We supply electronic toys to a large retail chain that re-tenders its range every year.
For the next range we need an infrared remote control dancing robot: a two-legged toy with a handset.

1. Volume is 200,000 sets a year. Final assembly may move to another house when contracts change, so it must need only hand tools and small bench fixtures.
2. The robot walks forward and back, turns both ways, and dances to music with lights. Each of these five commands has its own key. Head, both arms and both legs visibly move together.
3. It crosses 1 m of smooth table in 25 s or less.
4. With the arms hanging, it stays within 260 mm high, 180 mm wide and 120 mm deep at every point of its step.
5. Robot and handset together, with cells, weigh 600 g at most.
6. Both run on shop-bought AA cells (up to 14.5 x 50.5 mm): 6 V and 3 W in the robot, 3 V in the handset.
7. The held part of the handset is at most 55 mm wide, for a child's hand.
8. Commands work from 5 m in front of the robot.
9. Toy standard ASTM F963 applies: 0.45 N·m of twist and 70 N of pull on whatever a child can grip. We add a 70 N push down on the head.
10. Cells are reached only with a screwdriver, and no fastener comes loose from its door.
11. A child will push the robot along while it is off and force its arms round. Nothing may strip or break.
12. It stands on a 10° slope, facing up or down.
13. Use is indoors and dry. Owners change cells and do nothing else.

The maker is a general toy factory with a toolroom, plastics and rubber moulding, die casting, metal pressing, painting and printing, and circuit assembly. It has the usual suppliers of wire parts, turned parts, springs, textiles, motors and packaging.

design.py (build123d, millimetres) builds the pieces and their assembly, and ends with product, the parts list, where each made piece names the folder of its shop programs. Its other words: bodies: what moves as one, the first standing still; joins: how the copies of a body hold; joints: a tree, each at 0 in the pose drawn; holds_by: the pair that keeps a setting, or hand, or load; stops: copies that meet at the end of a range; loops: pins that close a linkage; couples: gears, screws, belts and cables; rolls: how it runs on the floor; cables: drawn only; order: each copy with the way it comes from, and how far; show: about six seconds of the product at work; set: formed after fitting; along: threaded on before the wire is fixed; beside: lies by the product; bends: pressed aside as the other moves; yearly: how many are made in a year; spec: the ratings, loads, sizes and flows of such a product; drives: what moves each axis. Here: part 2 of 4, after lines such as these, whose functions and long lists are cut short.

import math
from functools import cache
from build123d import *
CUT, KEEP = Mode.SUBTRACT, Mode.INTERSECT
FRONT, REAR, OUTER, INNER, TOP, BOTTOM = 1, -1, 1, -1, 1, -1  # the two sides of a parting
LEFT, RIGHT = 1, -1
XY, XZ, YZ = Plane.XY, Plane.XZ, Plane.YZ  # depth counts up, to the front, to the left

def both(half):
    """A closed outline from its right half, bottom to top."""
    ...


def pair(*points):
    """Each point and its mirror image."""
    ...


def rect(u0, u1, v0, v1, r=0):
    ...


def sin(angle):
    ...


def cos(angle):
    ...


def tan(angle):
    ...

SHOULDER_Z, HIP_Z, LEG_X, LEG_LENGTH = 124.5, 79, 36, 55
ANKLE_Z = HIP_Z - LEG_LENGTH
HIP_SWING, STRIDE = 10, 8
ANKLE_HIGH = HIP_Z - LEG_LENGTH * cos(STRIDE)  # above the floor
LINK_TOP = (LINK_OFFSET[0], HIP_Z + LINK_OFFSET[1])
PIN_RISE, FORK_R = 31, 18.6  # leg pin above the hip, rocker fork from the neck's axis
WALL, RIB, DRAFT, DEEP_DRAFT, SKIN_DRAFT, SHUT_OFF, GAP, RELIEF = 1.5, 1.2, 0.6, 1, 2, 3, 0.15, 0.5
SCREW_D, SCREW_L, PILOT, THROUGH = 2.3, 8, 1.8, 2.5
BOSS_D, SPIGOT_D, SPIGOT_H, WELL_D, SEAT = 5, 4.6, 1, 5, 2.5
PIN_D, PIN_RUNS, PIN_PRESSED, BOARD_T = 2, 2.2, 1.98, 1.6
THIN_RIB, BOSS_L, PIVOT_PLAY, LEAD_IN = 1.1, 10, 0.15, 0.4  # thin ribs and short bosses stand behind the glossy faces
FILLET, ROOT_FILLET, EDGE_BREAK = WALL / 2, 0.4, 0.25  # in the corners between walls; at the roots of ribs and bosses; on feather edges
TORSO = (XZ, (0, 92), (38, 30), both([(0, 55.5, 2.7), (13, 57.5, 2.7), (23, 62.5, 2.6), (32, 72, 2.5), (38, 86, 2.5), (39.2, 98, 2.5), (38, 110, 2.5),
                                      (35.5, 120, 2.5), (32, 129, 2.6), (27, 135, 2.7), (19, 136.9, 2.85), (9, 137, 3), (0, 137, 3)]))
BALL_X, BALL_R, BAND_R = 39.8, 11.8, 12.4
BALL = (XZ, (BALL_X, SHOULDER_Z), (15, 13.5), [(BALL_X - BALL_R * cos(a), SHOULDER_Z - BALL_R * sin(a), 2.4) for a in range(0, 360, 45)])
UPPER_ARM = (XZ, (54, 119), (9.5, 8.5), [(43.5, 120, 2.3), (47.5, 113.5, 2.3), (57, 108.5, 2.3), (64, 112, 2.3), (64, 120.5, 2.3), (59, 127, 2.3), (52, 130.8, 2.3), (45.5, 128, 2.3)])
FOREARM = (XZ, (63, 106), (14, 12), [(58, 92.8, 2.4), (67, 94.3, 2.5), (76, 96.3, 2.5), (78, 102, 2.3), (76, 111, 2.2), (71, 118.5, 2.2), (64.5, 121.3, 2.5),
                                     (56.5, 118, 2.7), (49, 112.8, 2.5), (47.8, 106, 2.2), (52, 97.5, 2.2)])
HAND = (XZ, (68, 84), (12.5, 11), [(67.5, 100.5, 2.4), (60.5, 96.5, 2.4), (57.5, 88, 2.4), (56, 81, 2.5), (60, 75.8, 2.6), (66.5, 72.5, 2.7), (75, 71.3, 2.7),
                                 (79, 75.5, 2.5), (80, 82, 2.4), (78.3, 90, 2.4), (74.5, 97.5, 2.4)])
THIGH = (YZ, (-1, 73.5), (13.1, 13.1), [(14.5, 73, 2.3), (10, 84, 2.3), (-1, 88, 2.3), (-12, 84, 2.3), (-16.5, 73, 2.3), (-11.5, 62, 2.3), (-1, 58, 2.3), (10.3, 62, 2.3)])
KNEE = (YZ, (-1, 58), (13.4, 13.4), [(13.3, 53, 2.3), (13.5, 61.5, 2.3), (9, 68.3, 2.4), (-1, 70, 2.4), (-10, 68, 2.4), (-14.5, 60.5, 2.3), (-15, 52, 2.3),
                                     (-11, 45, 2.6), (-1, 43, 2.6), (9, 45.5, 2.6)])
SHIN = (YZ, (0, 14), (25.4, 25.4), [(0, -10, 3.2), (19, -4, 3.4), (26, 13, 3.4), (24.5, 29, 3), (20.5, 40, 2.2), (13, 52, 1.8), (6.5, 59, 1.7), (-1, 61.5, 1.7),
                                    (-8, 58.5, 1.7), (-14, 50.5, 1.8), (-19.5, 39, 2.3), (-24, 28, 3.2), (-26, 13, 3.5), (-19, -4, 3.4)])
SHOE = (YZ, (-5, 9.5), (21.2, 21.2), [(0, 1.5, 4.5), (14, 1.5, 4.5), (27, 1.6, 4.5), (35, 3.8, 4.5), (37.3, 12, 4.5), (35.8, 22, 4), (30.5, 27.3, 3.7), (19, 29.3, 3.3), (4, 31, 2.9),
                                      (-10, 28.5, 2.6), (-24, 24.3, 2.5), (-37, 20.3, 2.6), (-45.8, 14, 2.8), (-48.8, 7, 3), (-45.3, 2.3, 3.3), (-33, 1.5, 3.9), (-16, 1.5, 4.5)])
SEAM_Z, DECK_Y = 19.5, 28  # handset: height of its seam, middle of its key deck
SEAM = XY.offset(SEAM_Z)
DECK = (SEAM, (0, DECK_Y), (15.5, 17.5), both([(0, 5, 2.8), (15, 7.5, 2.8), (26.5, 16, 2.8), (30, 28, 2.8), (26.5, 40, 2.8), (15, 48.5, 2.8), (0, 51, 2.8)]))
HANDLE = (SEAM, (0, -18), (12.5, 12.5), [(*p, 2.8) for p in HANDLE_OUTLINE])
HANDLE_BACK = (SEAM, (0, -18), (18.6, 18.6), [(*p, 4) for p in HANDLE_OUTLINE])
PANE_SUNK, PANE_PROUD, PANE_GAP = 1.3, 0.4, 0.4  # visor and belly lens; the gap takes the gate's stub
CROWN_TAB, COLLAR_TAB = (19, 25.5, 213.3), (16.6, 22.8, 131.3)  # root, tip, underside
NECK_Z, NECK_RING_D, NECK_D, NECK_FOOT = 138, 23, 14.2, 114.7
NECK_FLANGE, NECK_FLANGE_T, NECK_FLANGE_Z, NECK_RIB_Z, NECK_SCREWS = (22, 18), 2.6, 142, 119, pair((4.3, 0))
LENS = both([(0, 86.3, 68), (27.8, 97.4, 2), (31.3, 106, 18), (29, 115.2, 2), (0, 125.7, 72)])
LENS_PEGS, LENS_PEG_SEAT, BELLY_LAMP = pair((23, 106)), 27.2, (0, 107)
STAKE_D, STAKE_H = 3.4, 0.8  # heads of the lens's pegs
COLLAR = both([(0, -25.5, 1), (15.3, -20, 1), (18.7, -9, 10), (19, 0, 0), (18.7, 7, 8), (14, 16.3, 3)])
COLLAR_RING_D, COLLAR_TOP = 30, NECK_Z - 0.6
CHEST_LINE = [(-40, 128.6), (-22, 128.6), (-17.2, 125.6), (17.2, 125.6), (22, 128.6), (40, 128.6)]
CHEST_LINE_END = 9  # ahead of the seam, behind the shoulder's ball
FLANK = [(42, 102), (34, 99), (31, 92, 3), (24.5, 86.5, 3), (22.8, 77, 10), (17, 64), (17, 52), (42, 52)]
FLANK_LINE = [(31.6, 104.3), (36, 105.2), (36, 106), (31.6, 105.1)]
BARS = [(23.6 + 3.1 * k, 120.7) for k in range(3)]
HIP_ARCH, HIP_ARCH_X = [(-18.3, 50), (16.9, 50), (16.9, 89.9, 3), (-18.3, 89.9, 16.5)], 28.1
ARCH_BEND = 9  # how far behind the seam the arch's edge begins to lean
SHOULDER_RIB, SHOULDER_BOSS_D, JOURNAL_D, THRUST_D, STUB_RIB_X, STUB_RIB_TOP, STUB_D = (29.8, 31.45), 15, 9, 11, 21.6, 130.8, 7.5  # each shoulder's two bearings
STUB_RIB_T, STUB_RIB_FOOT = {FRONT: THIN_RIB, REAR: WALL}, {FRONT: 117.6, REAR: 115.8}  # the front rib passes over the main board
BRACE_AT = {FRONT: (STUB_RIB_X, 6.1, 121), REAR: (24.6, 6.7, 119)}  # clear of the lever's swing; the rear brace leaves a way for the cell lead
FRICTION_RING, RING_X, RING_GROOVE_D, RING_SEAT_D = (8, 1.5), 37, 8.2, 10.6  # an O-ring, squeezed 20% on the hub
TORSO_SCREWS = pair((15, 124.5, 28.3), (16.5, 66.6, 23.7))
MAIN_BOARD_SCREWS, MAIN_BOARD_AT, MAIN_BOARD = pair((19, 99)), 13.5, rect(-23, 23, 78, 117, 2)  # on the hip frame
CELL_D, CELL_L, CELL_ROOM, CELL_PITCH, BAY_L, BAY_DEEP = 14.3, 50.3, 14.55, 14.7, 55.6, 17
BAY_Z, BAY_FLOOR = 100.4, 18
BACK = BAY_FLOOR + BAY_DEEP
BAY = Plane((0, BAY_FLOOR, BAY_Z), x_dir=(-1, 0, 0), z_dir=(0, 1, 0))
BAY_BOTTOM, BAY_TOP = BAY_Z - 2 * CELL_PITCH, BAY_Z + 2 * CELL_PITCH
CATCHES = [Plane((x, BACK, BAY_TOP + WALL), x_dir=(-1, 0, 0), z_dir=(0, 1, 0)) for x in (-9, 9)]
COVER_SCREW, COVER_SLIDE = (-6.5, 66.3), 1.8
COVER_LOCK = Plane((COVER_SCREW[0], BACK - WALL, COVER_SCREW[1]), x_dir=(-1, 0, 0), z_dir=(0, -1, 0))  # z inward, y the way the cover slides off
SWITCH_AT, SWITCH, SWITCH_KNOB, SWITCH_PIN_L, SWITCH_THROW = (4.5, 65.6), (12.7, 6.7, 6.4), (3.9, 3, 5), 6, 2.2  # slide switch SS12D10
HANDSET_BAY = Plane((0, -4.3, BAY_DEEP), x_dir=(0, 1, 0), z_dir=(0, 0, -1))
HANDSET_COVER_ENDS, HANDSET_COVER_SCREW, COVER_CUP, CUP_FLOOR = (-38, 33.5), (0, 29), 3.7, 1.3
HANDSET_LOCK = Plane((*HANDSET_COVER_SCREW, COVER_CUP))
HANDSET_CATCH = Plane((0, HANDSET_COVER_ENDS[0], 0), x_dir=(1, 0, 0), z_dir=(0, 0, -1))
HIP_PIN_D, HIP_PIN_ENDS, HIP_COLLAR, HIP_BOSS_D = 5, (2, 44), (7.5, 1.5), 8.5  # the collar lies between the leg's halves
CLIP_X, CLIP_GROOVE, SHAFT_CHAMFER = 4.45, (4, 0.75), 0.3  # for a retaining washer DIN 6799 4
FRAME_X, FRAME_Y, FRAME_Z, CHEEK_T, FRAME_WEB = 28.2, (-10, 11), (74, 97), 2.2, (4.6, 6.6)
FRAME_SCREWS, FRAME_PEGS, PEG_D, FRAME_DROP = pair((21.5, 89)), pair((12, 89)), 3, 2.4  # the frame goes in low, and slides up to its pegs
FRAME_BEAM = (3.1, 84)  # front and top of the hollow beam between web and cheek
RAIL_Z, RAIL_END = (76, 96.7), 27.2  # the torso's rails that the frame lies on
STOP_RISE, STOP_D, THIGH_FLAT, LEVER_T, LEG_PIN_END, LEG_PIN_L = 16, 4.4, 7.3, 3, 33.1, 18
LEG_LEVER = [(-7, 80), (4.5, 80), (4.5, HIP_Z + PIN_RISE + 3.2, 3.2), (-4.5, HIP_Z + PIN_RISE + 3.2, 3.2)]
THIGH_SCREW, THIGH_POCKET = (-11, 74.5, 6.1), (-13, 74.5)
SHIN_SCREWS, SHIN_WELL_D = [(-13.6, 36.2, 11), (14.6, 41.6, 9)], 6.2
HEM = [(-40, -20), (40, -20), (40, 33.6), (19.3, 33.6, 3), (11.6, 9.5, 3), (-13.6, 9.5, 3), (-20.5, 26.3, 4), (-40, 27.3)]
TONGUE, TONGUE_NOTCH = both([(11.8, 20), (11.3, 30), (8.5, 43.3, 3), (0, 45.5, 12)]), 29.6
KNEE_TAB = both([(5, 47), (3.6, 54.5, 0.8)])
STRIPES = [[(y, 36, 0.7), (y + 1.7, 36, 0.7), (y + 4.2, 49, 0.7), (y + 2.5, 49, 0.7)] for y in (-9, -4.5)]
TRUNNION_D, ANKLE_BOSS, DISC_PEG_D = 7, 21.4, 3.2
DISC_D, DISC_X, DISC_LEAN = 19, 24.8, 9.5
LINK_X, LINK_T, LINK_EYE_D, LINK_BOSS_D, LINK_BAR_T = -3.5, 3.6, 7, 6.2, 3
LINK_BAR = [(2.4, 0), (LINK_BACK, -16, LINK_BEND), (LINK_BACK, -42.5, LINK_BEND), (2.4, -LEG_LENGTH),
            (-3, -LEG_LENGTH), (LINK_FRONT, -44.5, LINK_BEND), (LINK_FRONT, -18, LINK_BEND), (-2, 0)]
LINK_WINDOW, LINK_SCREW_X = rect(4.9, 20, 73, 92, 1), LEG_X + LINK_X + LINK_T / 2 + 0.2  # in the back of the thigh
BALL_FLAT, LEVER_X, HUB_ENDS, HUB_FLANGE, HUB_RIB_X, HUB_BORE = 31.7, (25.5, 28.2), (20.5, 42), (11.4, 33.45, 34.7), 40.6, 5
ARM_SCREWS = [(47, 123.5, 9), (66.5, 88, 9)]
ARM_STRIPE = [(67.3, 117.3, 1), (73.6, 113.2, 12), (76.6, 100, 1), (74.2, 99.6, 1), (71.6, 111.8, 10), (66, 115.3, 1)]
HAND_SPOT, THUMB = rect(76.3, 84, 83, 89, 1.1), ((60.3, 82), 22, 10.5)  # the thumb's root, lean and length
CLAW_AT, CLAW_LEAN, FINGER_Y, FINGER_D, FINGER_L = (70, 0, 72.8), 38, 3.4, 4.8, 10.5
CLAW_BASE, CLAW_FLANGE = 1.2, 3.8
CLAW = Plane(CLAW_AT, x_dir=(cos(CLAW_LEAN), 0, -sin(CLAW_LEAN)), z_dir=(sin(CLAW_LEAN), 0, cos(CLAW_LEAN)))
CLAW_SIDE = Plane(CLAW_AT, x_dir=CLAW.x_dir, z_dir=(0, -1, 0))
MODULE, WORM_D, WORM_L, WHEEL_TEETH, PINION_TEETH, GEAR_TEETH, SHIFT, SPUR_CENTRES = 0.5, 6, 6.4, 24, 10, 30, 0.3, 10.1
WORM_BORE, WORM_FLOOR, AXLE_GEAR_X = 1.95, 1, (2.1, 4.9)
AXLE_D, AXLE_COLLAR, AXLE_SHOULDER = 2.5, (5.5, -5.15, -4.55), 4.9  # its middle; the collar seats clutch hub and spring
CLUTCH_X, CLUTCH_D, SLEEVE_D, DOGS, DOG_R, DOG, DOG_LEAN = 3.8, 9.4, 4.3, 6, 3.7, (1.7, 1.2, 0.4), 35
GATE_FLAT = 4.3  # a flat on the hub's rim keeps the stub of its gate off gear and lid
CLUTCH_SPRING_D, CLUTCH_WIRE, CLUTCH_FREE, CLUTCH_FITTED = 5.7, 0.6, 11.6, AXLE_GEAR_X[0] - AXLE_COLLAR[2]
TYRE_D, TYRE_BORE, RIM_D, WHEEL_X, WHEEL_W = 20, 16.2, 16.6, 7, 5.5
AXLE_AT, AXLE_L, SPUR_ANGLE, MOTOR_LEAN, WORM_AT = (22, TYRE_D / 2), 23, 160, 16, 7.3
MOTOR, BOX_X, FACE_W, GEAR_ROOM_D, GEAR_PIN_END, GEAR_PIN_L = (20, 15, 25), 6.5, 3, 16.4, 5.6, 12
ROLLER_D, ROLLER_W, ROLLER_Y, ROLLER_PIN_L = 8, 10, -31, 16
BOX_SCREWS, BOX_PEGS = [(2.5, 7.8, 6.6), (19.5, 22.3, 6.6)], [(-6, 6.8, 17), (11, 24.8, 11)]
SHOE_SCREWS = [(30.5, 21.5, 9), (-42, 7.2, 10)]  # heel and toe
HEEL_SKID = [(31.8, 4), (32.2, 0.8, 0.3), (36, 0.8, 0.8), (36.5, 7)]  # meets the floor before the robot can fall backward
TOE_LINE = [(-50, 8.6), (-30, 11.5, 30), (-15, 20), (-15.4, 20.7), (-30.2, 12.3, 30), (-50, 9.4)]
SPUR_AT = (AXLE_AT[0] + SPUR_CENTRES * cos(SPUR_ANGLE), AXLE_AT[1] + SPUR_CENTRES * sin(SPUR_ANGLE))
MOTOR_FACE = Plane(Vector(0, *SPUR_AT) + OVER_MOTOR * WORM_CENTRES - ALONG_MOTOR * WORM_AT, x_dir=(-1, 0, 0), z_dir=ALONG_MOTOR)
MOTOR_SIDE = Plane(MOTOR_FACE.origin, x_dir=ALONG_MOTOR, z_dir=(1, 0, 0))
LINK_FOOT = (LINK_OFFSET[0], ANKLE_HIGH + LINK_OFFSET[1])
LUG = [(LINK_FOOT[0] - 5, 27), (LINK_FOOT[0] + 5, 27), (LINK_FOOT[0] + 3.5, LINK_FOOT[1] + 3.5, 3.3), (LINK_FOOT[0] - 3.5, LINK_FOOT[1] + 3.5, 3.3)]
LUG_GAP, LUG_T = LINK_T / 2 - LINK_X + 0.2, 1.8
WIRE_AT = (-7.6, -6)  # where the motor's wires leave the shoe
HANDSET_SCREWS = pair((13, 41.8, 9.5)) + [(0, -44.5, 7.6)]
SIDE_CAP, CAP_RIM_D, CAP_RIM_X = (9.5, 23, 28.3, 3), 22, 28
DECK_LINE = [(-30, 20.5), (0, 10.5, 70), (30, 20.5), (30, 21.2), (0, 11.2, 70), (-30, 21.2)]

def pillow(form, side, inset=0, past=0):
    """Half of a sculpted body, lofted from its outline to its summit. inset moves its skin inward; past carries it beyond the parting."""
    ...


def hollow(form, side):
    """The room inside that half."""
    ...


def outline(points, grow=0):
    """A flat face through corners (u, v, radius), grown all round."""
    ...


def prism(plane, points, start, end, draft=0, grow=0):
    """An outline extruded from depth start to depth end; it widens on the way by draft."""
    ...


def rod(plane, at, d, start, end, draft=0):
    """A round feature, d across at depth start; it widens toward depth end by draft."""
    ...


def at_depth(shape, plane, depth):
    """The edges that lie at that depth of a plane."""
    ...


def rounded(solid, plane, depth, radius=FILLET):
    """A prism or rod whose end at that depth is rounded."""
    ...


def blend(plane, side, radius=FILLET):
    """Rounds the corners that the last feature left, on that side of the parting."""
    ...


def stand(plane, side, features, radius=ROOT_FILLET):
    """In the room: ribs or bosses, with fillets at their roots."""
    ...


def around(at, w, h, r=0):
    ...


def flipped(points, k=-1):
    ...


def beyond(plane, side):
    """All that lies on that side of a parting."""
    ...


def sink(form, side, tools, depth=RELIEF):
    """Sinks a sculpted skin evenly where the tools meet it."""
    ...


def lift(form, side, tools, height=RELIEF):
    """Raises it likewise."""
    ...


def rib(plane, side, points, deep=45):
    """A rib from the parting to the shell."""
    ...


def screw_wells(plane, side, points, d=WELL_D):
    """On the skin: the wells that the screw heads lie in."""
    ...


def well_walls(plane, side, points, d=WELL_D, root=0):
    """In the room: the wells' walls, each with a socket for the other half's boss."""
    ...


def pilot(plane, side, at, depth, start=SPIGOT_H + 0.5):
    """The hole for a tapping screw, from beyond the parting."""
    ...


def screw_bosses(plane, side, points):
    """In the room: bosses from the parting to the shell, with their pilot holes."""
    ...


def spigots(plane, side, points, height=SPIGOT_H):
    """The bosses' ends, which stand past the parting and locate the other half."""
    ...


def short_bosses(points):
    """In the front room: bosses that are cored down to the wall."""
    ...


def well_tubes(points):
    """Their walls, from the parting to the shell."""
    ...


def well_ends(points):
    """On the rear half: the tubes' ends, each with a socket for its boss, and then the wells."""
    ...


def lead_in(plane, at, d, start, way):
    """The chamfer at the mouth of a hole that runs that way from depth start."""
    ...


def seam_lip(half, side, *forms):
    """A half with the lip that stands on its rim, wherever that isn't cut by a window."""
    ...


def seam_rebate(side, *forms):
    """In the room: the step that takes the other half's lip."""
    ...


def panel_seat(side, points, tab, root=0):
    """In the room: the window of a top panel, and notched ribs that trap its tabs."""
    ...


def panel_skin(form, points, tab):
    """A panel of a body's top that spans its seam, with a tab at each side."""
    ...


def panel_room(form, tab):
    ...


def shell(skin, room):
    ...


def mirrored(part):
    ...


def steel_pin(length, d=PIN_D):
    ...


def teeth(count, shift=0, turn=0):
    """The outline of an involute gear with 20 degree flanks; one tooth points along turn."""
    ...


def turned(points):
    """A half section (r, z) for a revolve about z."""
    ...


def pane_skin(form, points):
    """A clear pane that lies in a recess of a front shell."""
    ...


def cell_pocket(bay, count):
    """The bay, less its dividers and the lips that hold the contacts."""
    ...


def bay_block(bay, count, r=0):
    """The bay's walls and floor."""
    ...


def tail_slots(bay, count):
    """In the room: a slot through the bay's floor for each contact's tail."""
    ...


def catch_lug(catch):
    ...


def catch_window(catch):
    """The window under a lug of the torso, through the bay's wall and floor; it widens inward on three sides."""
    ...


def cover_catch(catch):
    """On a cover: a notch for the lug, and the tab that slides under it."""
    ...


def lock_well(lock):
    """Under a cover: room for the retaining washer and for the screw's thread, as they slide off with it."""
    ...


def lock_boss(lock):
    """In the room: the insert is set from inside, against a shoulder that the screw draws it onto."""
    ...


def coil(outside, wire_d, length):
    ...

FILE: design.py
# ================================================================ torso
@cache
def torso_skin(side):
    with BuildPart() as skin:
        add(pillow(TORSO, side))
        for k in (LEFT, RIGHT):  # closes the shoulder's bearing, behind the arm's ball
            add(rod(Plane((k * (SHOULDER_RIB[1] + 0.6), 0, SHOULDER_Z), (0, 0, 1), (-k, side * tan(SHUT_OFF), 0)), (0, 0), SHOULDER_BOSS_D, 0, 7) & beyond(XZ, side))
        if side == FRONT:
            chest = CHEST_LINE + [(x, z - 0.8) for x, z in reversed(CHEST_LINE)]
            sink(TORSO, side, [prism(XZ, chest, CHEST_LINE_END, 50)] + [prism(XZ, around(p, 1.8, 5, 0.85), 10, 50) for p in BARS]
                 + [prism(XZ, flipped(points, k), -0.3, 50) for points in (FLANK, FLANK_LINE) for k in (LEFT, RIGHT)], 0.4)
            sink(TORSO, side, [prism(XZ, LENS, 15, 50, grow=PANE_GAP)], PANE_SUNK)
        else:  # cell box, with a chin for switch and insert
            add(prism(XZ, around((0, BAY_Z + WALL / 2), BAY_L + 3.6, 4 * CELL_PITCH + WALL + 3.4, 2.5), -BACK, 0, DRAFT))
            add(prism(XZ, rect(-21.5, 21.5, 60.6, 80, 5), WALL - BACK, 0, DRAFT))
            recess = prism(XZ, rect(-BAY_L / 2 - 0.2, BAY_L / 2 + 0.2, 60, BAY_TOP + WALL), WALL - BACK, -BACK - 1)
            add([recess - [catch_lug(catch) for catch in CATCHES], cell_pocket(BAY, 4)], mode=CUT)
            add(lock_well(COVER_LOCK), mode=CUT)
    return skin.part


def hip_arch(side, k):
    """The window for a thigh. Behind, where it passes the cell box's lower corner, its edge leans more"""
    edge = prism(XZ, flipped(rect(HIP_ARCH_X, 50, 40, 100), k), -side, side * 30, -DRAFT)
    if side == REAR:
        edge -= prism(XZ, flipped(rect(25, HIP_ARCH_X - ARCH_BEND * tan(SHUT_OFF - DRAFT), 45, BAY_BOTTOM - WALL), k), 1, -20, SHUT_OFF)
    return prism(YZ, HIP_ARCH, k * 20, k * 45) & edge


def journal_seat(d, start, end):
    """A shoulder's half bearing; its mouth is flared to lead the journal in"""
    r, z = d / 2 + 0.125, SHOULDER_Z
    flare = [(-2, z - r + 0.8), (0, z - r - LEAD_IN), (2, z - r + 0.8), (2, z + r - 0.8), (0, z + r + LEAD_IN), (-2, z + r - 0.8)]
    return rod(YZ, (0, z), 2 * r, start, end) + prism(YZ, flare, start, end)


def stub_rib(side, k, deep=45):
    """The rib of a shoulder's inner bearing"""
    half = STUB_RIB_T[side] / 2
    return rib(XZ, side, flipped(rect(STUB_RIB_X - half, STUB_RIB_X + half, STUB_RIB_FOOT[side], STUB_RIB_TOP), k), deep)


def shoulder_brace(side, k):
    """Backs the outer bearing's rib against a pull on the arm"""
    half, (x, y, z) = STUB_RIB_T[side] / 2, BRACE_AT[side]
    return prism(XZ, flipped(rect(x, sum(SHOULDER_RIB) / 2, z - half, z + half), k), side * y, side * 45, DRAFT)


def frame_seat(k):
    """A frame screw's boss, in a rail that bears the hip frame below it and turns under the cheek above it"""
    (x, z), (low, high) = max(FRAME_SCREWS), RAIL_Z
    rail = [(x - WALL / 2, low), (x + WALL / 2, low), (x + WALL / 2, high - WALL, WALL), (RAIL_END, high - WALL), (RAIL_END, high), (x - WALL / 2, high, 2 * WALL)]
    return rod(XZ, (k * x, z), BOSS_D, -FRAME_Y[1], -BAY_FLOOR, DRAFT) + prism(XZ, flipped(rail, k), -FRAME_Y[1], -BAY_FLOOR, DRAFT)


def cell_box():
    """The bay's walls and floor, with the screw wells and the ribs of the shoulders' inner bearings that stand on them"""
    with BuildPart() as box:
        add(bay_block(BAY, 4))
        for feature in well_tubes(TORSO_SCREWS) + [stub_rib(REAR, k, BAY_FLOOR) for k in (RIGHT, LEFT)]:
            add(feature)
            fillet([edge for edge in box.edges(Select.NEW) if (edge @ 0.5).Y < BAY_FLOOR and (edge @ 0.5).Z < BAY_TOP], ROOT_FILLET)
    return box.part


@cache
def torso_room(side):
    with BuildPart() as room:
        add(hollow(TORSO, side))
        panel_seat(side, COLLAR, COLLAR_TAB)
        if side == FRONT:
            sink(TORSO, side, [prism(XZ, LENS, 18.5, 50, grow=PANE_GAP + WALL)], PANE_SUNK + WALL)
            stand(XZ, side, [rod(XZ, p, 5.4, LENS_PEG_SEAT, 45, DRAFT) for p in LENS_PEGS])
            add([rod(XZ, p, 2.3, 20, 45) for p in LENS_PEGS] + [rod(XZ, BELLY_LAMP, 6.2, 20, 45)])
            short_bosses(TORSO_SCREWS)
        else:
            chin, floor = 2 * WALL - BACK, WALL - BAY_FLOOR
            add(rounded(prism(XZ, around((0, BAY_Z), 2 * FRAME_X + 0.6, 4 * CELL_PITCH + 1, 1.5), 0.8, floor, -DRAFT), XZ, floor, ROOT_FILLET))
            add(prism(XZ, rect(-14.5, 14.5, 62, 72), chin + 3, 0.8, DRAFT))
            add(prism(XZ, rect(-14.5, 14.5, 60, 72), chin + 3, -BACK), mode=CUT)
            add(cell_box(), mode=CUT)
            tail_slots(BAY, 4)
            add([catch_window(catch) for catch in CATCHES])
            lock_boss(COVER_LOCK)
            add([prism(XZ, around(SWITCH_AT, SWITCH[0] + 0.2, SWITCH[1] + 0.2), chin + 4, chin), prism(XZ, around(SWITCH_AT, SWITCH_KNOB[0] + SWITCH_THROW + 0.8, SWITCH_KNOB[1] + 0.8), chin + 1, -BACK)])
            add([frame_seat(k) for k in (LEFT, RIGHT)], mode=CUT)
            blend(XZ, side)
            add([rod(XZ, p, PILOT + 0.1, 0.5 - FRAME_Y[1], -BAY_FLOOR - 0.5, -DEEP_DRAFT) for p in FRAME_SCREWS])
            for p in FRAME_PEGS:  # a pointed peg, on a rib that the frame lies on
                tip = WALL + LEAD_IN - FRAME_Y[1]
                add([rod(XZ, p, PEG_D, tip, -BAY_FLOOR, DRAFT), rod(XZ, p, PEG_D, tip, tip + LEAD_IN, -45), prism(XZ, around(p, 7, RIB), -FRAME_Y[1], -BAY_FLOOR, DRAFT)], mode=CUT)
                fillet([edge for edge in at_depth(room, XZ, floor) if math.dist(p, ((edge @ 0.5).X, (edge @ 0.5).Z)) < 4], ROOT_FILLET)
        channel = both([(9.2, NECK_RIB_Z), (9.2, NECK_RIB_Z + 8), (9.2 - THIN_RIB, NECK_RIB_Z + 8), (9.2 - THIN_RIB, NECK_RIB_Z + THIN_RIB)])
        add(rib(XZ, side, channel) - rod(XY, (0, 0), NECK_D - 0.1, NECK_RIB_Z - 2, NECK_RIB_Z + 4), mode=CUT)  # lower neck bearing
        if side == REAR:
            blend(XZ, side, ROOT_FILLET)
        for k in (LEFT, RIGHT):
            add(hip_arch(side, k))
            if side == FRONT:  # the arch's lower edge would be a feather edge
                fillet([edge for edge in room.edges(Select.NEW) if all(abs((edge @ t).X) < HIP_ARCH_X + 0.4 for t in (0, 0.5, 1)) and (edge @ 0.5).Y < 0], EDGE_BREAK)
            add(prism(YZ, around((0, SHOULDER_Z), 30.8, 27.4, 13.3), k * (SHOULDER_RIB[0] + 0.7), k * 45))
            add(rib(XZ, side, flipped(rect(*SHOULDER_RIB, 113.9, 140), k), 22 + 3 * side), mode=CUT)
            if side == FRONT:
                stand(XZ, side, [stub_rib(side, k), shoulder_brace(side, k)])
            else:
                add(shoulder_brace(side, k), mode=CUT)
            add([journal_seat(JOURNAL_D, k * 28, k * 33), journal_seat(STUB_D, k * 20.4, k * 24), rod(YZ, (0, SHOULDER_Z), THRUST_D + 0.6, k * 25, k * (SHOULDER_RIB[0] - 0.15))])
        if side == REAR:
            seam_rebate(side, TORSO)
    return room.part


def make_torso_front():
    with BuildPart() as piece:
        seam_lip(shell(torso_skin(FRONT), torso_room(FRONT)), FRONT, TORSO)
    return piece.part


def make_torso_rear():
    with BuildPart() as piece:
        add(shell(torso_skin(REAR), torso_room(REAR)))
        well_ends(TORSO_SCREWS)
    return piece.part


@cache
def lens_room(peg_end):
    with BuildPart() as room:
        add(pillow(TORSO, FRONT, PANE_SUNK - 0.05, 0.6))
        add([rod(XZ, p, 2, peg_end, 45, DRAFT) for p in LENS_PEGS], mode=CUT)
    return room.part


def make_belly_lens():
    with BuildPart() as lens:
        add(shell(pane_skin(TORSO, LENS), lens_room(LENS_PEG_SEAT)))
        add([rod(XZ, p, STAKE_D, LENS_PEG_SEAT, LENS_PEG_SEAT - STAKE_H) for p in LENS_PEGS])  # heads as staked
    return lens.part


@cache
def collar_skin():
    ring, thrust_lip = rod(XY, (0, 0), COLLAR_RING_D, COLLAR_TOP, 128, 2), rod(XY, (0, 0), NECK_D + 1.2, NECK_Z - 0.15, COLLAR_TOP - 1, 5)
    return panel_skin(TORSO, COLLAR, COLLAR_TAB) + ring + thrust_lip


@cache
def collar_room():
    with BuildPart() as room:
        add(panel_room(TORSO, COLLAR_TAB))
        add(rod(XY, (0, 0), COLLAR_RING_D - 2 * WALL, COLLAR_TOP - WALL, 128, 2))
        add(rod(XY, (0, 0), NECK_D + 2.8, 133, 140, DRAFT), mode=CUT)  # upper neck bearing
        add([prism(XY, around(p, 10, RIB), 132.6, 140, DRAFT) for p in pair((12.5, 3.3), (12.5, -3.3))], mode=CUT)  # ribs that take the head's load to the tabs
        add(rod(XY, (0, 0), NECK_D + 0.15, 140, 130, DRAFT))
    return room.part


def make_collar():
    return shell(collar_skin(), collar_room())


def make_cell_cover():
    half, x, z = BAY_L / 2 - 0.15, *COVER_SCREW
    with BuildPart() as cover:
        low, top = BAY_BOTTOM - 1.4, BAY_TOP + WALL - 0.1
        add(prism(XZ, [(-half, low, 1), (x - 4, low, 0.5), (x - 4, z - 3.3, 3), (x + 4, z - 3.3, 3), (x + 4, low, 0.5), (half, low, 1), (half, top, 0.5), (-half, top, 0.5)], WALL - BACK, -BACK))
        add([prism(BAY, around((u, 0.5), RIB, 3 * CELL_PITCH + 5), BAY_DEEP - WALL, CELL_ROOM) for u in (-17, 17)])  # hold the cells down
        for catch in CATCHES:
            cover_catch(catch)
        add(rod(XZ, COVER_SCREW, 2.7, 0, -BACK), mode=CUT)
    return cover.part


def make_hip_frame():
    """Each hip pin turns in a cheek and a web, which a hollow beam joins; a notch on the cheek ends the leg's stroke, and a spigot behind it carries the link"""
    (front, back), (low, high), inside = FRAME_Y, FRAME_Z, FRAME_X - CHEEK_T
    with BuildPart() as frame:
        add(prism(XZ, [(-FRAME_X, low, 1.5), (FRAME_X, low, 1.5), (FRAME_X, high), (-FRAME_X, high)], -back, -front, -DRAFT))
        add(rounded(prism(XZ, rect(-inside, inside, low + WALL, high + 5, 0.8), WALL - back, 1 - front, DRAFT), XZ, WALL - back), mode=CUT)
        add([prism(XZ, flipped(rect(sum(FRAME_WEB) / 2, inside + 1, low + 1, FRAME_BEAM[1]), k), -FRAME_BEAM[0], 1 - back, DRAFT) for k in (LEFT, RIGHT)])
        fillet([edge for edge in frame.edges(Select.NEW) if abs((edge @ 0.5).X) > FRAME_WEB[1]], FILLET)
        add(prism(XZ, rect(-inside + 1, inside - 1, high - 1, MAIN_BOARD_SCREWS[0][1] + 3.8, 1), -back, WALL - back))
        add([prism(XZ, flipped(rect(*FRAME_WEB, low + 1, FRAME_BEAM[1] + 2), k), 6, 1 - back, DRAFT) for k in (LEFT, RIGHT)])
        fillet([edge for edge in frame.edges(Select.NEW) if abs((edge @ 0.5).X) > FRAME_WEB[1]], FILLET - 0.15)
        add(prism(XZ, rect(0.2 - FRAME_WEB[0], FRAME_WEB[0] - 0.2, low - 2, low + 3), -6, 1 - front, DRAFT), mode=CUT)  # room for the clips
        add([rod(XZ, p, BOSS_D, MAIN_BOARD_AT, 1 - back, DRAFT) for p in MAIN_BOARD_SCREWS])
        fillet(frame.edges(Select.NEW), FILLET)
        add([rod(XZ, p, PILOT, MAIN_BOARD_AT, MAIN_BOARD_AT - 7.5) + rod(XZ, p, 2.9, -back, MAIN_BOARD_AT - 8.7, -DRAFT) for p in MAIN_BOARD_SCREWS], mode=CUT)
        add([rod(XZ, p, THROUGH, 0, -back) for p in FRAME_SCREWS], mode=CUT)
        add([prism(XZ, around((x, z + FRAME_DROP / 2 + 0.2), PEG_D + 0.2, PEG_D + FRAME_DROP + 0.5, PEG_D / 2), 0, -back) for x, z in FRAME_PEGS], mode=CUT)
        for k in (LEFT, RIGHT):
            (y, z), r, eye = LINK_TOP, LINK_BOSS_D / 2 + 0.1, LINK_SCREW_X - LINK_T - 0.4
            add(prism(XZ, flipped(rect(inside - 1, FRAME_X, z - r, z + r + 3), k), -back, -y - r, -DRAFT))
            add([rod(YZ, LINK_TOP, LINK_BOSS_D, k * eye, k * (FRAME_X - 0.5)), rod(YZ, LINK_TOP, SPIGOT_D, k * eye, k * (LINK_SCREW_X - LEAD_IN), -DRAFT),
                 rod(YZ, LINK_TOP, SPIGOT_D - 0.1, k * (LINK_SCREW_X - LEAD_IN), k * LINK_SCREW_X, -45)])
            add(cheek_holes(k), mode=CUT)
    return frame.part


def cheek_holes(k, end=LINK_SCREW_X + 1):
    reach, bore = STOP_RISE * sin(HIP_SWING) + STOP_D / 2, HIP_PIN_D + PIVOT_PLAY
    beam = rect(FRAME_BEAM[0] + WALL, FRAME_Y[1] - WALL, FRAME_Z[0] + WALL, FRAME_BEAM[1] - WALL, FILLET)
    return [rod(YZ, (0, HIP_Z), bore, k * (FRAME_WEB[0] - 0.5), k * end), lead_in(YZ, (0, HIP_Z), bore, k * (FRAME_X - 0.1), -k),
            prism(YZ, beam, k * FRAME_WEB[1], k * end, DRAFT), rod(YZ, LINK_TOP, PILOT - 0.1, k * (LINK_SCREW_X - SCREW_L - 0.7), k * end, DRAFT),
            prism(YZ, rect(-reach, reach, HIP_Z + STOP_RISE - STOP_D / 2 - 0.7, FRAME_Z[1] + 1, 0.5), k * (FRAME_X - CHEEK_T - 0.5), k * end)]


def hip_pin_profile():
    (inner, outer), (collar_d, collar_t), r, lead = HIP_PIN_ENDS, HIP_COLLAR, HIP_PIN_D / 2, 2 * SHAFT_CHAMFER
    return [(0, inner), (r - lead, inner), (r, inner + lead), (r, LEG_X), (collar_d / 2, LEG_X), (collar_d / 2, LEG_X + collar_t), (r, LEG_X + collar_t),
            (r, outer - lead), (r - lead, outer), (0, outer)]


def make_hip_pin():
    """Pressed to its collar in the leg's inner half, where its knurl bites along the whole tapered bore; the outer half steadies its end"""
    groove_d, groove_w = CLIP_GROOVE
    with BuildPart() as pin:
        revolve(turned(hip_pin_profile()))
        revolve(turned(rect(groove_d / 2, HIP_PIN_D, CLIP_X - groove_w, CLIP_X)), mode=CUT)
    return pin.part


# ================================================================ arms
@cache
def arm_skin(side):
    (x, z), lean, length = THUMB
    thumb = Plane((x, 0, z), x_dir=(0, side, 0), z_dir=(-sin(lean), 0, -cos(lean)))
    with BuildPart() as skin:
        add(pillow(BALL, side))
        for form in (UPPER_ARM, FOREARM, HAND):
            add(pillow(form, side))
            blend(XZ, side)
        add(rod(XZ, (BALL_X, SHOULDER_Z), 2 * BAND_R, 0, side * 5.5, -4))
        add((rod(thumb, (0, 0), 6.6, 0, length, -12) + Solid.make_sphere(1.12, thumb.offset(length - 0.2))) & beyond(XZ, side))
        add(prism(XZ, rect(20, BALL_FLAT, 105, 145), -side, side * 20, DRAFT), mode=CUT)
        if side == FRONT:
            sink(FOREARM, side, [prism(XZ, ARM_STRIPE, 1, 20, DRAFT)])
            sink(HAND, side, [prism(XZ, HAND_SPOT, 2.5, 20, SKIN_DRAFT)])
        else:
            screw_wells(XZ, side, ARM_SCREWS)
    return skin.part


def arm_bore():
    """The seats of the shoulder lever's shaft"""
    return rod(YZ, (0, SHOULDER_Z), JOURNAL_D + PIVOT_PLAY, 25, HUB_ENDS[1])


@cache
def arm_room(side):
    half = FINGER_D / 2 + 0.1
    with BuildPart() as room:
        for form in (BALL, UPPER_ARM, FOREARM, HAND):
            add(hollow(form, side))
        add(rib(XZ, side, rect(20, BALL_FLAT + WALL, 105, 145)), mode=CUT)
        blend(XZ, side)
        add([rib(XZ, side, around((x, SHOULDER_Z), RIB, 30)) for x in (RING_X, HUB_RIB_X)], mode=CUT)
        blend(XZ, side, ROOT_FILLET)
        add([arm_bore(), rod(YZ, (0, SHOULDER_Z), RING_SEAT_D, RING_X - 1.5, RING_X + 1.5)])
        add([rib(CLAW_SIDE, side, rect(-5.5, 8, CLAW_FLANGE + RIB + 0.15, CLAW_FLANGE + 2 * RIB + 0.15)), rib(CLAW_SIDE, side, rect(-9, -half, CLAW_FLANGE - RIB - 0.15, CLAW_FLANGE - 0.15))], mode=CUT)
        add(prism(CLAW, around((0, 0), 2 * half, 2 * (FINGER_Y + half), half - 0.05), -6, CLAW_FLANGE + RIB + 0.1))
        (screw_bosses if side == FRONT else well_walls)(XZ, side, ARM_SCREWS)
    return room.part


@cache
def make_left_arm_front():
    with BuildPart() as piece:
        add(shell(arm_skin(FRONT), arm_room(FRONT)))
        spigots(XZ, FRONT, ARM_SCREWS)
    return piece.part


@cache
def make_left_arm_rear():
    return shell(arm_skin(REAR), arm_room(REAR))


def make_right_arm_front():
    return mirrored(make_left_arm_front())


def make_right_arm_rear():
    return mirrored(make_left_arm_rear())


def make_claw():
    with BuildPart() as claw:
        with BuildSketch(XY.offset(CLAW_BASE)):
            SlotOverall(2 * FINGER_Y + FINGER_D, FINGER_D, rotation=90)
        extrude(amount=CLAW_FLANGE + RIB - CLAW_BASE)
        extrude(XY.offset(CLAW_FLANGE) * outline(rect(-FINGER_D / 2 - 1.8, -1, -FINGER_Y, FINGER_Y)), RIB)
        for y in (-FINGER_Y, FINGER_Y):
            add(Pos(0, y) * Solid.revolve(turned([(0, CLAW_BASE), (0, -FINGER_L), (0.8, -FINGER_L, 0.75), (2.25, -2.5, 12), (2.3, CLAW_BASE)]), 360, Axis.Z))
            add(rod(XY, (0, y), 2.4, CLAW_FLANGE + RIB, -2, -3), mode=CUT)
        add(prism(XY, around((0, 0), 2.2, 2 * FINGER_Y), CLAW_FLANGE + RIB, CLAW_BASE + 1.3), mode=CUT)
    return claw.part

def make_shoulder_lever():
    """A hollow shaft in two bearings of the torso and two seats of the arm, which squeezes a friction ring on it; the slot takes the leg's pin"""
    (start, end), (inner, outer), (flange_d, near, far) = HUB_ENDS, LEVER_X, HUB_FLANGE
    r, stub, groove, thrust = JOURNAL_D / 2, STUB_D / 2, RING_GROOVE_D / 2, SHOULDER_RIB[0] - 0.3
    slot, tip, half = HIP_Z + PIN_RISE + 1.4 - SHOULDER_Z, -18, PIN_RUNS / 2
    with BuildPart() as lever:
        revolve(XY * outline([(start, HUB_BORE / 2), (start, stub - LEAD_IN), (start + LEAD_IN, stub), (inner - 0.4, stub), (inner - 0.2, THRUST_D / 2), (thrust - 0.05, THRUST_D / 2), (thrust, r),
                              (near, r), (near + 0.05, flange_d / 2), (far - 0.1, flange_d / 2), (far, r), (RING_X - 1.1, r), (RING_X - 0.8, groove), (RING_X + 0.8, groove), (RING_X + 1.1, r),
                              (end - LEAD_IN, r), (end, r - LEAD_IN), (end, HUB_BORE / 2 - (end - start) * tan(DRAFT))]), Axis.X)
        add(prism(XY, rect(inner, outer, -3.6, 3.6), -4, tip, -DRAFT))
        add(prism(YZ, both([(half + 0.9, tip - 0.1), (half + 0.05, tip + 0.8), (half, slot, 1)]), inner - 1, outer + 1), mode=CUT)
    return lever.part


# ================================================================ legs
def disc_seat(side):
    """The leaning face that an ankle disc lies on."""
    return Plane((side * DISC_X, 0, ANKLE_Z), x_dir=(0, 1, 0), z_dir=(side * cos(DISC_LEAN), 0, sin(DISC_LEAN)))


def thigh_flat(x, z, r=0):
    """What the belly takes from the thigh's inner side."""
    return prism(XZ, [(-x, 120), (-x, z, r), (-x - 8, z - 5), (-25, z - 5), (-25, 120)], -30, 30)


@cache
def leg_skin(side):
    with BuildPart() as skin:
        for form in (SHIN, KNEE, THIGH):
            add(pillow(form, side))
        lift(SHIN, side, [prism(XZ, TONGUE, 5, 40)], 0.7)
        lift(KNEE, side, [prism(XZ, KNEE_TAB, 5, 40)], 0.7)
        add(rod(YZ, (0, ANKLE_Z), DISC_D + 1.4, side * 18, side * 30, -3) - beyond(disc_seat(side), 1))
        add(prism(YZ, HEM, -side, side * 30, SHUT_OFF), mode=CUT)
        add(rod(YZ, (0, ANKLE_Z), DISC_PEG_D - 0.16, side * (ANKLE_BOSS - 3.2), side * 30, DRAFT), mode=CUT)
        if side == OUTER:
            sink(SHIN, side, [prism(YZ, points, 5, 30) for points in STRIPES])
            add(rod(YZ, THIGH_POCKET, 9, SEAT, 20, 2), mode=CUT)
        else:
            add(prism(YZ, LEG_LEVER, -THIGH_FLAT - 0.5, 0, SHUT_OFF))
            add(thigh_flat(THIGH_FLAT, 64.8, FILLET), mode=CUT)
            add([rod(YZ, (0, HIP_Z), HIP_BOSS_D, -6, FRAME_X + 0.1 - LEG_X), rod(YZ, (0, HIP_Z + STOP_RISE), STOP_D, -6, FRAME_X - 2 - LEG_X)])
            add([rod(YZ, (0, HIP_Z + PIN_RISE), PIN_PRESSED, -10, LEG_PIN_END - LEG_X), lead_in(YZ, (0, HIP_Z + PIN_RISE), PIN_PRESSED, -THIGH_FLAT, 1)], mode=CUT)
            add(rod(YZ, (THIGH_POCKET[0] - 5, THIGH_POCKET[1]), 9, -WALL, -20, 2), mode=CUT)
            screw_wells(YZ, side, SHIN_SCREWS[:1], SHIN_WELL_D)
            screw_wells(YZ, side, SHIN_SCREWS[1:])
    return skin.part


@cache
def leg_room(side):
    with BuildPart() as room:
        for form in (SHIN, KNEE, THIGH):
            add(hollow(form, side))
        add(prism(XZ, [(-11, 15), (11, 15), (11, TONGUE_NOTCH - 0.2, 0.5), (0, TONGUE_NOTCH), (-11, TONGUE_NOTCH - 0.2, 0.5)], 15, 40))
        add([rod(YZ, (0, ANKLE_Z), 10, side * (ANKLE_BOSS + 0.3), side * 30, DRAFT), rod(YZ, (0, ANKLE_Z), TRUNNION_D, side * (ANKLE_BOSS - 4.5), side * 30, DRAFT)], mode=CUT)
        if side == OUTER:
            add(rod(YZ, THIGH_POCKET, 11.6, -0.5, 20, 2), mode=CUT)
            add(rod(YZ, THIGH_SCREW, SPIGOT_D + 0.2, -0.8, SPIGOT_H) + rod(YZ, THIGH_SCREW, THROUGH, 0, SEAT + 1))
            screw_bosses(YZ, side, SHIN_SCREWS)
            add(rod(YZ, (0, HIP_Z), HIP_BOSS_D, HIP_COLLAR[1] + 0.1, 20, DRAFT), mode=CUT)
            add([rod(YZ, (0, HIP_Z), HIP_PIN_D + 0.05, HIP_PIN_ENDS[1] + 2 - LEG_X, 0, DRAFT), lead_in(YZ, (0, HIP_Z), HIP_PIN_D + 0.2, HIP_COLLAR[1] + 0.1, 1)])
        else:
            stand(YZ, side, [thigh_flat(THIGH_FLAT - WALL, 63.8)], FILLET)
            add(prism(YZ, rect(-9, 16, 81, 120, 1), 0.8, LEVER_T - THIGH_FLAT, -DRAFT))  # way for the wires
            add(prism(YZ, LINK_WINDOW, 0.7, LINK_X - LINK_T / 2 - 0.4, -DRAFT))
            stand(YZ, side, [rod(YZ, (0, HIP_Z), HIP_BOSS_D - 0.2, 0.5, -10, DRAFT), rod(YZ, (0, HIP_Z + PIN_RISE), 4.6, LEG_PIN_END + 1 - LEG_X, -10, DRAFT),
                             rod(YZ, (THIGH_POCKET[0] - 5, THIGH_POCKET[1]), 12, -0.5, -20, 2)])
            add([rod(YZ, (0, HIP_Z), HIP_PIN_D - 0.1, -8.5, 0.8, DRAFT), lead_in(YZ, (0, HIP_Z), HIP_PIN_D + 0.1, 0, -1)])
            screw_bosses(YZ, side, [THIGH_SCREW])
            well_walls(YZ, side, SHIN_SCREWS[:1], SHIN_WELL_D, ROOT_FILLET)
            well_walls(YZ, side, SHIN_SCREWS[1:])
    return room.part


@cache
def make_left_leg_outer():
    with BuildPart() as piece:
        add(shell(leg_skin(OUTER), leg_room(OUTER)))
        spigots(YZ, OUTER, SHIN_SCREWS)
    return piece.part


@cache
def make_left_leg_inner():
    with BuildPart() as piece:
        add(shell(leg_skin(INNER), leg_room(INNER)))
        spigots(YZ, INNER, [THIGH_SCREW])
    return piece.part


def make_right_leg_outer():
    return mirrored(make_left_leg_outer())


def make_right_leg_inner():
    return mirrored(make_left_leg_inner())


def make_leg_pin():  # knurled in the leg
    return steel_pin(LEG_PIN_L)


def make_ankle_disc():
    with BuildPart() as disc:
        add(disc_seat(OUTER) * Solid.revolve(turned([(0, 0), (DISC_D / 2, 0), (DISC_D / 2 - 0.4, 1.4, 0.6), (DISC_D / 2 - 2, 1.6), (4, 2.6, 20), (0, 2.6)]), 360, Axis.Z))
        add(rod(YZ, (0, ANKLE_Z), DISC_PEG_D - 0.05, DISC_X + 1, ANKLE_BOSS - 2.2, -DRAFT))
        chamfer(disc.faces().sort_by(Axis.X)[0].edges(), 0.3)
    return disc.part


def make_leg_link():
    """Keeps the sole parallel to the torso"""
    bore = SPIGOT_D + PIVOT_PLAY - 0.05
    with BuildPart() as link:
        add(prism(YZ, LINK_BAR, -LINK_BAR_T / 2, LINK_BAR_T / 2))
        for eye in ((0, 0), (0, -LEG_LENGTH)):
            add(rod(YZ, eye, LINK_EYE_D, -LINK_T / 2, LINK_T / 2))
            add(rod(YZ, eye, bore, -LINK_T, LINK_T), mode=CUT)
        chamfer(link.edges().filter_by(GeomType.CIRCLE).filter_by(lambda edge: edge.radius < bore / 2 + 0.1), 0.3)
    return link.part


# ================================================================ feet
@cache
def shoe_skin(side):
    with BuildPart() as skin:
        add(pillow(SHOE, side))
        sink(SHOE, side, [prism(YZ, TOE_LINE, -side * 0.3, side * 23, DRAFT)], 0.4)
        add([rod(YZ, (0, ANKLE_HIGH), 9.8, side * ANKLE_BOSS, 0, DRAFT), prism(YZ, HEEL_SKID, side * 3, 0, SKIN_DRAFT)])
        add(prism(YZ, LUG, 3.5 if side == OUTER else -LUG_GAP - LUG_T, 0, 2))  # lug for the link
        if side == INNER:
            screw_wells(YZ, side, SHOE_SCREWS)
            add(rod(YZ, LINK_FOOT, 4.6, -LUG_GAP - LUG_T, -20, DRAFT), mode=CUT)  # clears the link screw's head
    return skin.part


def shoe_windows(side):
    """For wheel and roller in the sole, and for the link in the inner half's top"""
    wheel = prism(YZ, around((AXLE_AT[0], 3), TYRE_D - 2.5, 5), side * (WHEEL_X + WHEEL_W + 0.5), -side, SHUT_OFF)
    roller = prism(YZ, around((ROLLER_Y, 3), ROLLER_D + 0.8, 5), side * (ROLLER_W / 2 + 0.3), -side, SHUT_OFF)
    link = prism(YZ, around((LINK_FOOT[0], 32), 12, 10), -LUG_GAP, 0.8, SHUT_OFF)
    return [wheel, roller] if side == OUTER else [wheel, roller, link]


@cache
def shoe_room(side):
    with BuildPart() as room:
        add(hollow(SHOE, side))
        add([rod(YZ, (0, ANKLE_HIGH), 9.6, side * 15, side * 30, DRAFT), rod(YZ, (ROLLER_Y, ROLLER_D / 2), 4.6, side * (ROLLER_W / 2 + 0.3), side * 30, DRAFT)]
            + [rod(YZ, p, 4.8, side * (BOX_X + 0.05), side * 30, DRAFT) for p in BOX_PEGS], mode=CUT)
        add([rod(YZ, (0, ANKLE_HIGH), TRUNNION_D + PIVOT_PLAY, side * 26, side * 5, DRAFT), rod(YZ, (ROLLER_Y, ROLLER_D / 2), PIN_PRESSED, side * 4, side * (ROLLER_PIN_L / 2 + 0.2))]
            + [rod(YZ, p, 2.6, side * 5, side * p[2], -DRAFT) for p in BOX_PEGS])
        add(shoe_windows(side))
        if side == OUTER:
            screw_bosses(YZ, side, SHOE_SCREWS)
            add(pilot(YZ, side, LINK_FOOT, 5))
        else:
            well_walls(YZ, side, SHOE_SCREWS)
            add([rod(YZ, LINK_FOOT, THROUGH, 0, -10), prism(YZ, around((WIRE_AT[1], 29), 4, 8), WIRE_AT[0] - 1.8, 0.8, DRAFT)])
    return room.part


@cache
def make_left_shoe_outer():
    with BuildPart() as piece:
        add(shell(shoe_skin(OUTER), shoe_room(OUTER)))
        spigots(YZ, OUTER, SHOE_SCREWS)
        spigots(YZ, OUTER, [LINK_FOOT], LUG_GAP)
        add(rod(YZ, LINK_FOOT, LINK_BOSS_D - 0.4, 0, LINK_X + LINK_T / 2 + 0.2, -SKIN_DRAFT) - rod(YZ, LINK_FOOT, 3, 1, -5))  # shoulder for the link
    return piece.part


@cache
def make_left_shoe_inner():
    return shell(shoe_skin(INNER), shoe_room(INNER))


def make_right_shoe_outer():
    return mirrored(make_left_shoe_outer())


def make_right_shoe_inner():
    return mirrored(make_left_shoe_inner())


def by_motor(along, over, r=0):
    """A point of the foot's side view, measured from the motor's front face."""
    p = MOTOR_SIDE.from_local_coords((along, over))
    return p.Y, p.Z, r


GEARBOX = [by_motor(-26.6, -8.9, 2), (22, 4, 0), (24, 16, 0), (24, 26.8, 4), by_motor(0.3, 8.9, 3), by_motor(-26.6, 8.9, 2)]


@cache
def gearbox_skin(side):
    with BuildPart() as skin:
        add([prism(YZ, GEARBOX, 0, side * BOX_X, -DRAFT), rod(YZ, AXLE_AT, GEAR_ROOM_D + 2, 0, side * BOX_X, -DRAFT)])
        fillet([edge for edge in skin.edges(Select.NEW) if 1 < side * (edge @ 0.5).X < BOX_X - 1], FILLET)
        fillet(at_depth(skin, YZ, side * BOX_X), FILLET)
        add([rod(YZ, p, 2.4, side * 5, side * (BOX_X + 3)) for p in BOX_PEGS] + [rod(YZ, AXLE_AT, 5, side * 5, side * (WHEEL_X - 0.2))])
        if side == OUTER:
            screw_wells(YZ, side, BOX_SCREWS)
    return skin.part


def tail_seat():
    """The hole in the gearbox's end that holds the motor's tail bearing"""
    return rod(MOTOR_FACE, (0, 0), 10.05, 1 - MOTOR[2], -MOTOR[2] - 4)


@cache
def gearbox_room(side):
    width, high, long = MOTOR
    with BuildPart() as room:
        add([prism(YZ, GEARBOX, -side, side * (BOX_X - RIB), -DRAFT, -RIB), rod(YZ, AXLE_AT, GEAR_ROOM_D, -side, side * (BOX_X - RIB), -DRAFT)])
        fillet(at_depth(room, YZ, side * (BOX_X - RIB)), RIB / 2)
        add(rib(MOTOR_SIDE, side, rect(0.1, 1.3, -5.2, 12)), mode=CUT)  # saddle of the motor's nose
        fillet([edge for edge in room.edges(Select.NEW) if MOTOR_SIDE.to_local_coords(edge @ 0.5).X > 1 and side * (edge @ 0.5).X > 0], ROOT_FILLET)
        add(prism(MOTOR_SIDE, rect(-long - 0.1, 0.05, -high / 2 - 0.1, high / 2 + 0.1), side * 8, -side * 0.8, DRAFT))
        add([rod(MOTOR_FACE, (0, 0), 6.05, -1, 2), tail_seat(), rod(YZ, AXLE_AT, PIN_RUNS, 0, side * 10)])
        if side == OUTER:
            well_walls(YZ, side, BOX_SCREWS)
            add(rod(YZ, SPUR_AT, PIN_D + 0.1, 0, 10))
        else:
            screw_bosses(YZ, side, BOX_SCREWS)
            add(rod(YZ, SPUR_AT, 4.6, -1.8, -10, DRAFT), mode=CUT)
            blend(YZ, side, ROOT_FILLET)
            add(rod(YZ, SPUR_AT, PIN_PRESSED, 0, -GEAR_PIN_END))
    return room.part


def make_gearbox_case():
    with BuildPart() as piece:
        add(shell(gearbox_skin(INNER), gearbox_room(INNER)))
        spigots(YZ, INNER, BOX_SCREWS)
    return piece.part


def make_gearbox_lid():
    return shell(gearbox_skin(OUTER), gearbox_room(OUTER))


def make_worm():
    """Single start, right hand; a crest faces +x at its middle"""
    lead, root, tip = math.pi * MODULE, WORM_D / 2 - 1.25 * MODULE, WORM_D / 2 + MODULE
    half = lambda r: lead / 4 + 0.02 + (r - WORM_D / 2) * tan(20)
    groove = Face(Wire.make_polygon([(root, 0, -half(root)), (tip + 0.1, 0, -half(tip + 0.1)), (tip + 0.1, 0, half(tip + 0.1)), (root, 0, half(root))]))
    turn = Solid.sweep(groove, Edge.make_helix(lead, lead, WORM_D / 2), is_frenet=True)
    with BuildPart() as worm:
        Cylinder(tip, WORM_L, rotation=(0, 0, 37))
        chamfer(worm.edges().filter_by(GeomType.CIRCLE), 1)
        for k in range(-4, 3):
            add(Pos(0, 0, (k + 0.5) * lead) * turn, mode=CUT)
        add(worm_bore(), mode=CUT)
    return worm.part


def worm_bore():
    """Blind, so that the worm is pressed on until the shaft meets its floor."""
    return rod(XY, (0, 0), WORM_BORE, -WORM_L / 2, WORM_L / 2 - WORM_FLOOR) + lead_in(XY, (0, 0), WORM_BORE - 0.2, -WORM_L / 2, 1)


def make_worm_wheel():
    """Worm wheel, with straight teeth, and pinion in one"""
    with BuildPart() as gear:
        extrude(XY.offset(-FACE_W / 2) * teeth(WHEEL_TEETH, 0, 90 + MOTOR_LEAN + 180 / WHEEL_TEETH), FACE_W)
        extrude(XY.offset(FACE_W / 2) * teeth(PINION_TEETH, SHIFT, SPUR_ANGLE + 180), BOX_X - RIB - 0.2 - FACE_W / 2)
        add(rod(XY, (0, 0), PIN_D + 0.15, -5, 10), mode=CUT)
    return gear.part


def dogs(grow=0):
    long, wide, high = DOG
    return [Rot(0, 0, k * 360 / DOGS) * prism(XY, around((DOG_R, 0), long, wide), CLUTCH_X, CLUTCH_X - high - grow, -DOG_LEAN, grow) for k in range(DOGS)]


def make_axle_gear():
    """Slides on the clutch hub, whose dogs lie in its notches"""
    near, far = AXLE_GEAR_X
    with BuildPart() as gear:
        extrude(XY.offset(near) * teeth(GEAR_TEETH, -SHIFT, SPUR_ANGLE + 180 / GEAR_TEETH), far - near)
        add([rod(XY, (0, 0), CLUTCH_D + 0.4, CLUTCH_X, far), rod(XY, (0, 0), SLEEVE_D + 0.2, near, far), *dogs(0.03)], mode=CUT)
    return gear.part


def make_clutch_hub():
    r, bore, foot, top = SLEEVE_D / 2, AXLE_D / 2 - 0.01, AXLE_COLLAR[2], -AXLE_COLLAR[1]
    with BuildPart() as hub:
        revolve(turned([(bore + 0.3, foot), (r - 0.09, foot), (r, CLUTCH_X), (CLUTCH_D / 2, CLUTCH_X), (CLUTCH_D / 2, AXLE_GEAR_X[1]), (r, AXLE_GEAR_X[1]), (r, top), (bore, top), (bore, foot + 0.3)]))
        add(dogs())
        add(prism(XY, rect(-CLUTCH_D, CLUTCH_D, GATE_FLAT, CLUTCH_D), 0, top), mode=CUT)
    return hub.part


def make_clutch_spring():
    return coil(CLUTCH_SPRING_D, CLUTCH_WIRE, CLUTCH_FITTED)


def axle_profile():
    (collar_d, near, far), r, end = AXLE_COLLAR, PIN_D / 2, AXLE_L / 2
    return [(0, -end), (r - SHAFT_CHAMFER, -end), (r, SHAFT_CHAMFER - end), (r, near), (collar_d / 2, near), (collar_d / 2, far), (AXLE_D / 2, far),
            (AXLE_D / 2, AXLE_SHOULDER - 0.5), (r, AXLE_SHOULDER), (r, end - SHAFT_CHAMFER), (r - SHAFT_CHAMFER, end), (0, end)]


def make_axle():  # knurled under clutch hub and wheels
    with BuildPart() as axle:
        revolve(turned(axle_profile()))
    return axle.part


def make_gear_pin():  # knurled in the case
    return steel_pin(GEAR_PIN_L)


def make_roller_pin():  # knurled at both ends
    return steel_pin(ROLLER_PIN_L)


def make_wheel():  # pressed on until the axle meets the floor of its bore
    r, bore, floor = RIM_D / 2, PIN_PRESSED / 2, AXLE_L / 2 - WHEEL_X
    with BuildPart() as wheel:
        revolve(turned([(bore + 0.3, 0), (r + 0.8, 0), (r + 0.8, 1), (r + 0.02, 1), (r - 0.025, WHEEL_W - 0.3), (r - 0.3, WHEEL_W), (r - RIB, WHEEL_W), (r - RIB - 0.1, WALL),
                        (2.5, WALL), (2.4, WHEEL_W), (0, WHEEL_W), (0, floor), (bore, floor), (bore, 0.3)]))
    return wheel.part


def make_tyre():
    with BuildPart() as tyre:
        revolve(turned([(TYRE_BORE / 2, 1), (TYRE_D / 2, 1, 0.5), (TYRE_D / 2, WHEEL_W - 0.2, 0.5), (TYRE_BORE / 2, WHEEL_W - 0.2)]))
    return tyre.part


def make_roller():
    r, half = ROLLER_D / 2, ROLLER_W / 2
    with BuildPart() as roller:
        revolve(turned([(PIN_RUNS / 2, -half), (r - 0.1, -half, 0.5), (r, 0), (r - 0.1, half, 0.5), (PIN_RUNS / 2, half)]))
    return roller.part


# ================================================================ handset
def handle(side):
    return HANDLE if side == TOP else HANDLE_BACK


@cache
def handset_skin(side):
    with BuildPart() as skin:
        add(pillow(DECK, side))
        if side == TOP:
            sink(DECK, side, [prism(XY, DECK_LINE, SEAM_Z + 4, 50)], 0.4)
        add(pillow(handle(side), side))
        for k in (LEFT, RIGHT):  # the rim round a side cap; its face leans for draft
            add(rod(Plane((k * CAP_RIM_X, DECK_Y, SEAM_Z), (0, 1, 0), (-k, 0, -side * tan(SHUT_OFF))), (0, 0), CAP_RIM_D, 0, 7, 8) & beyond(SEAM, side))
        if side == BOTTOM:
            (tail, head), (x, y) = HANDSET_COVER_ENDS, HANDSET_COVER_SCREW
            add(prism(XY, rect(-CELL_PITCH - WALL, CELL_PITCH + WALL, tail - WALL, head + 3.2, 5), 0, 12, DRAFT))
            recess = prism(XY, rect(-CELL_PITCH - 0.2, CELL_PITCH + 0.2, tail, head + 1.7, 3.5), WALL, -1) + prism(XY, around((x, y + 0.8), 8.4, 10, 4.1), COVER_CUP, 0, DRAFT)
            add([recess - catch_lug(HANDSET_CATCH), cell_pocket(HANDSET_BAY, 2)], mode=CUT)
            add(lock_well(HANDSET_LOCK), mode=CUT)
            screw_wells(SEAM, side, HANDSET_SCREWS)
    return skin.part


def round_the_bay(form):
    """The room that the cell bay leaves in deck or handle."""
    with BuildPart() as room:
        add(hollow(form, BOTTOM))
        add(rounded(bay_block(HANDSET_BAY, 2, FILLET + WALL), HANDSET_BAY, -WALL, 2), mode=CUT)
        blend(SEAM, BOTTOM)
    return room.part
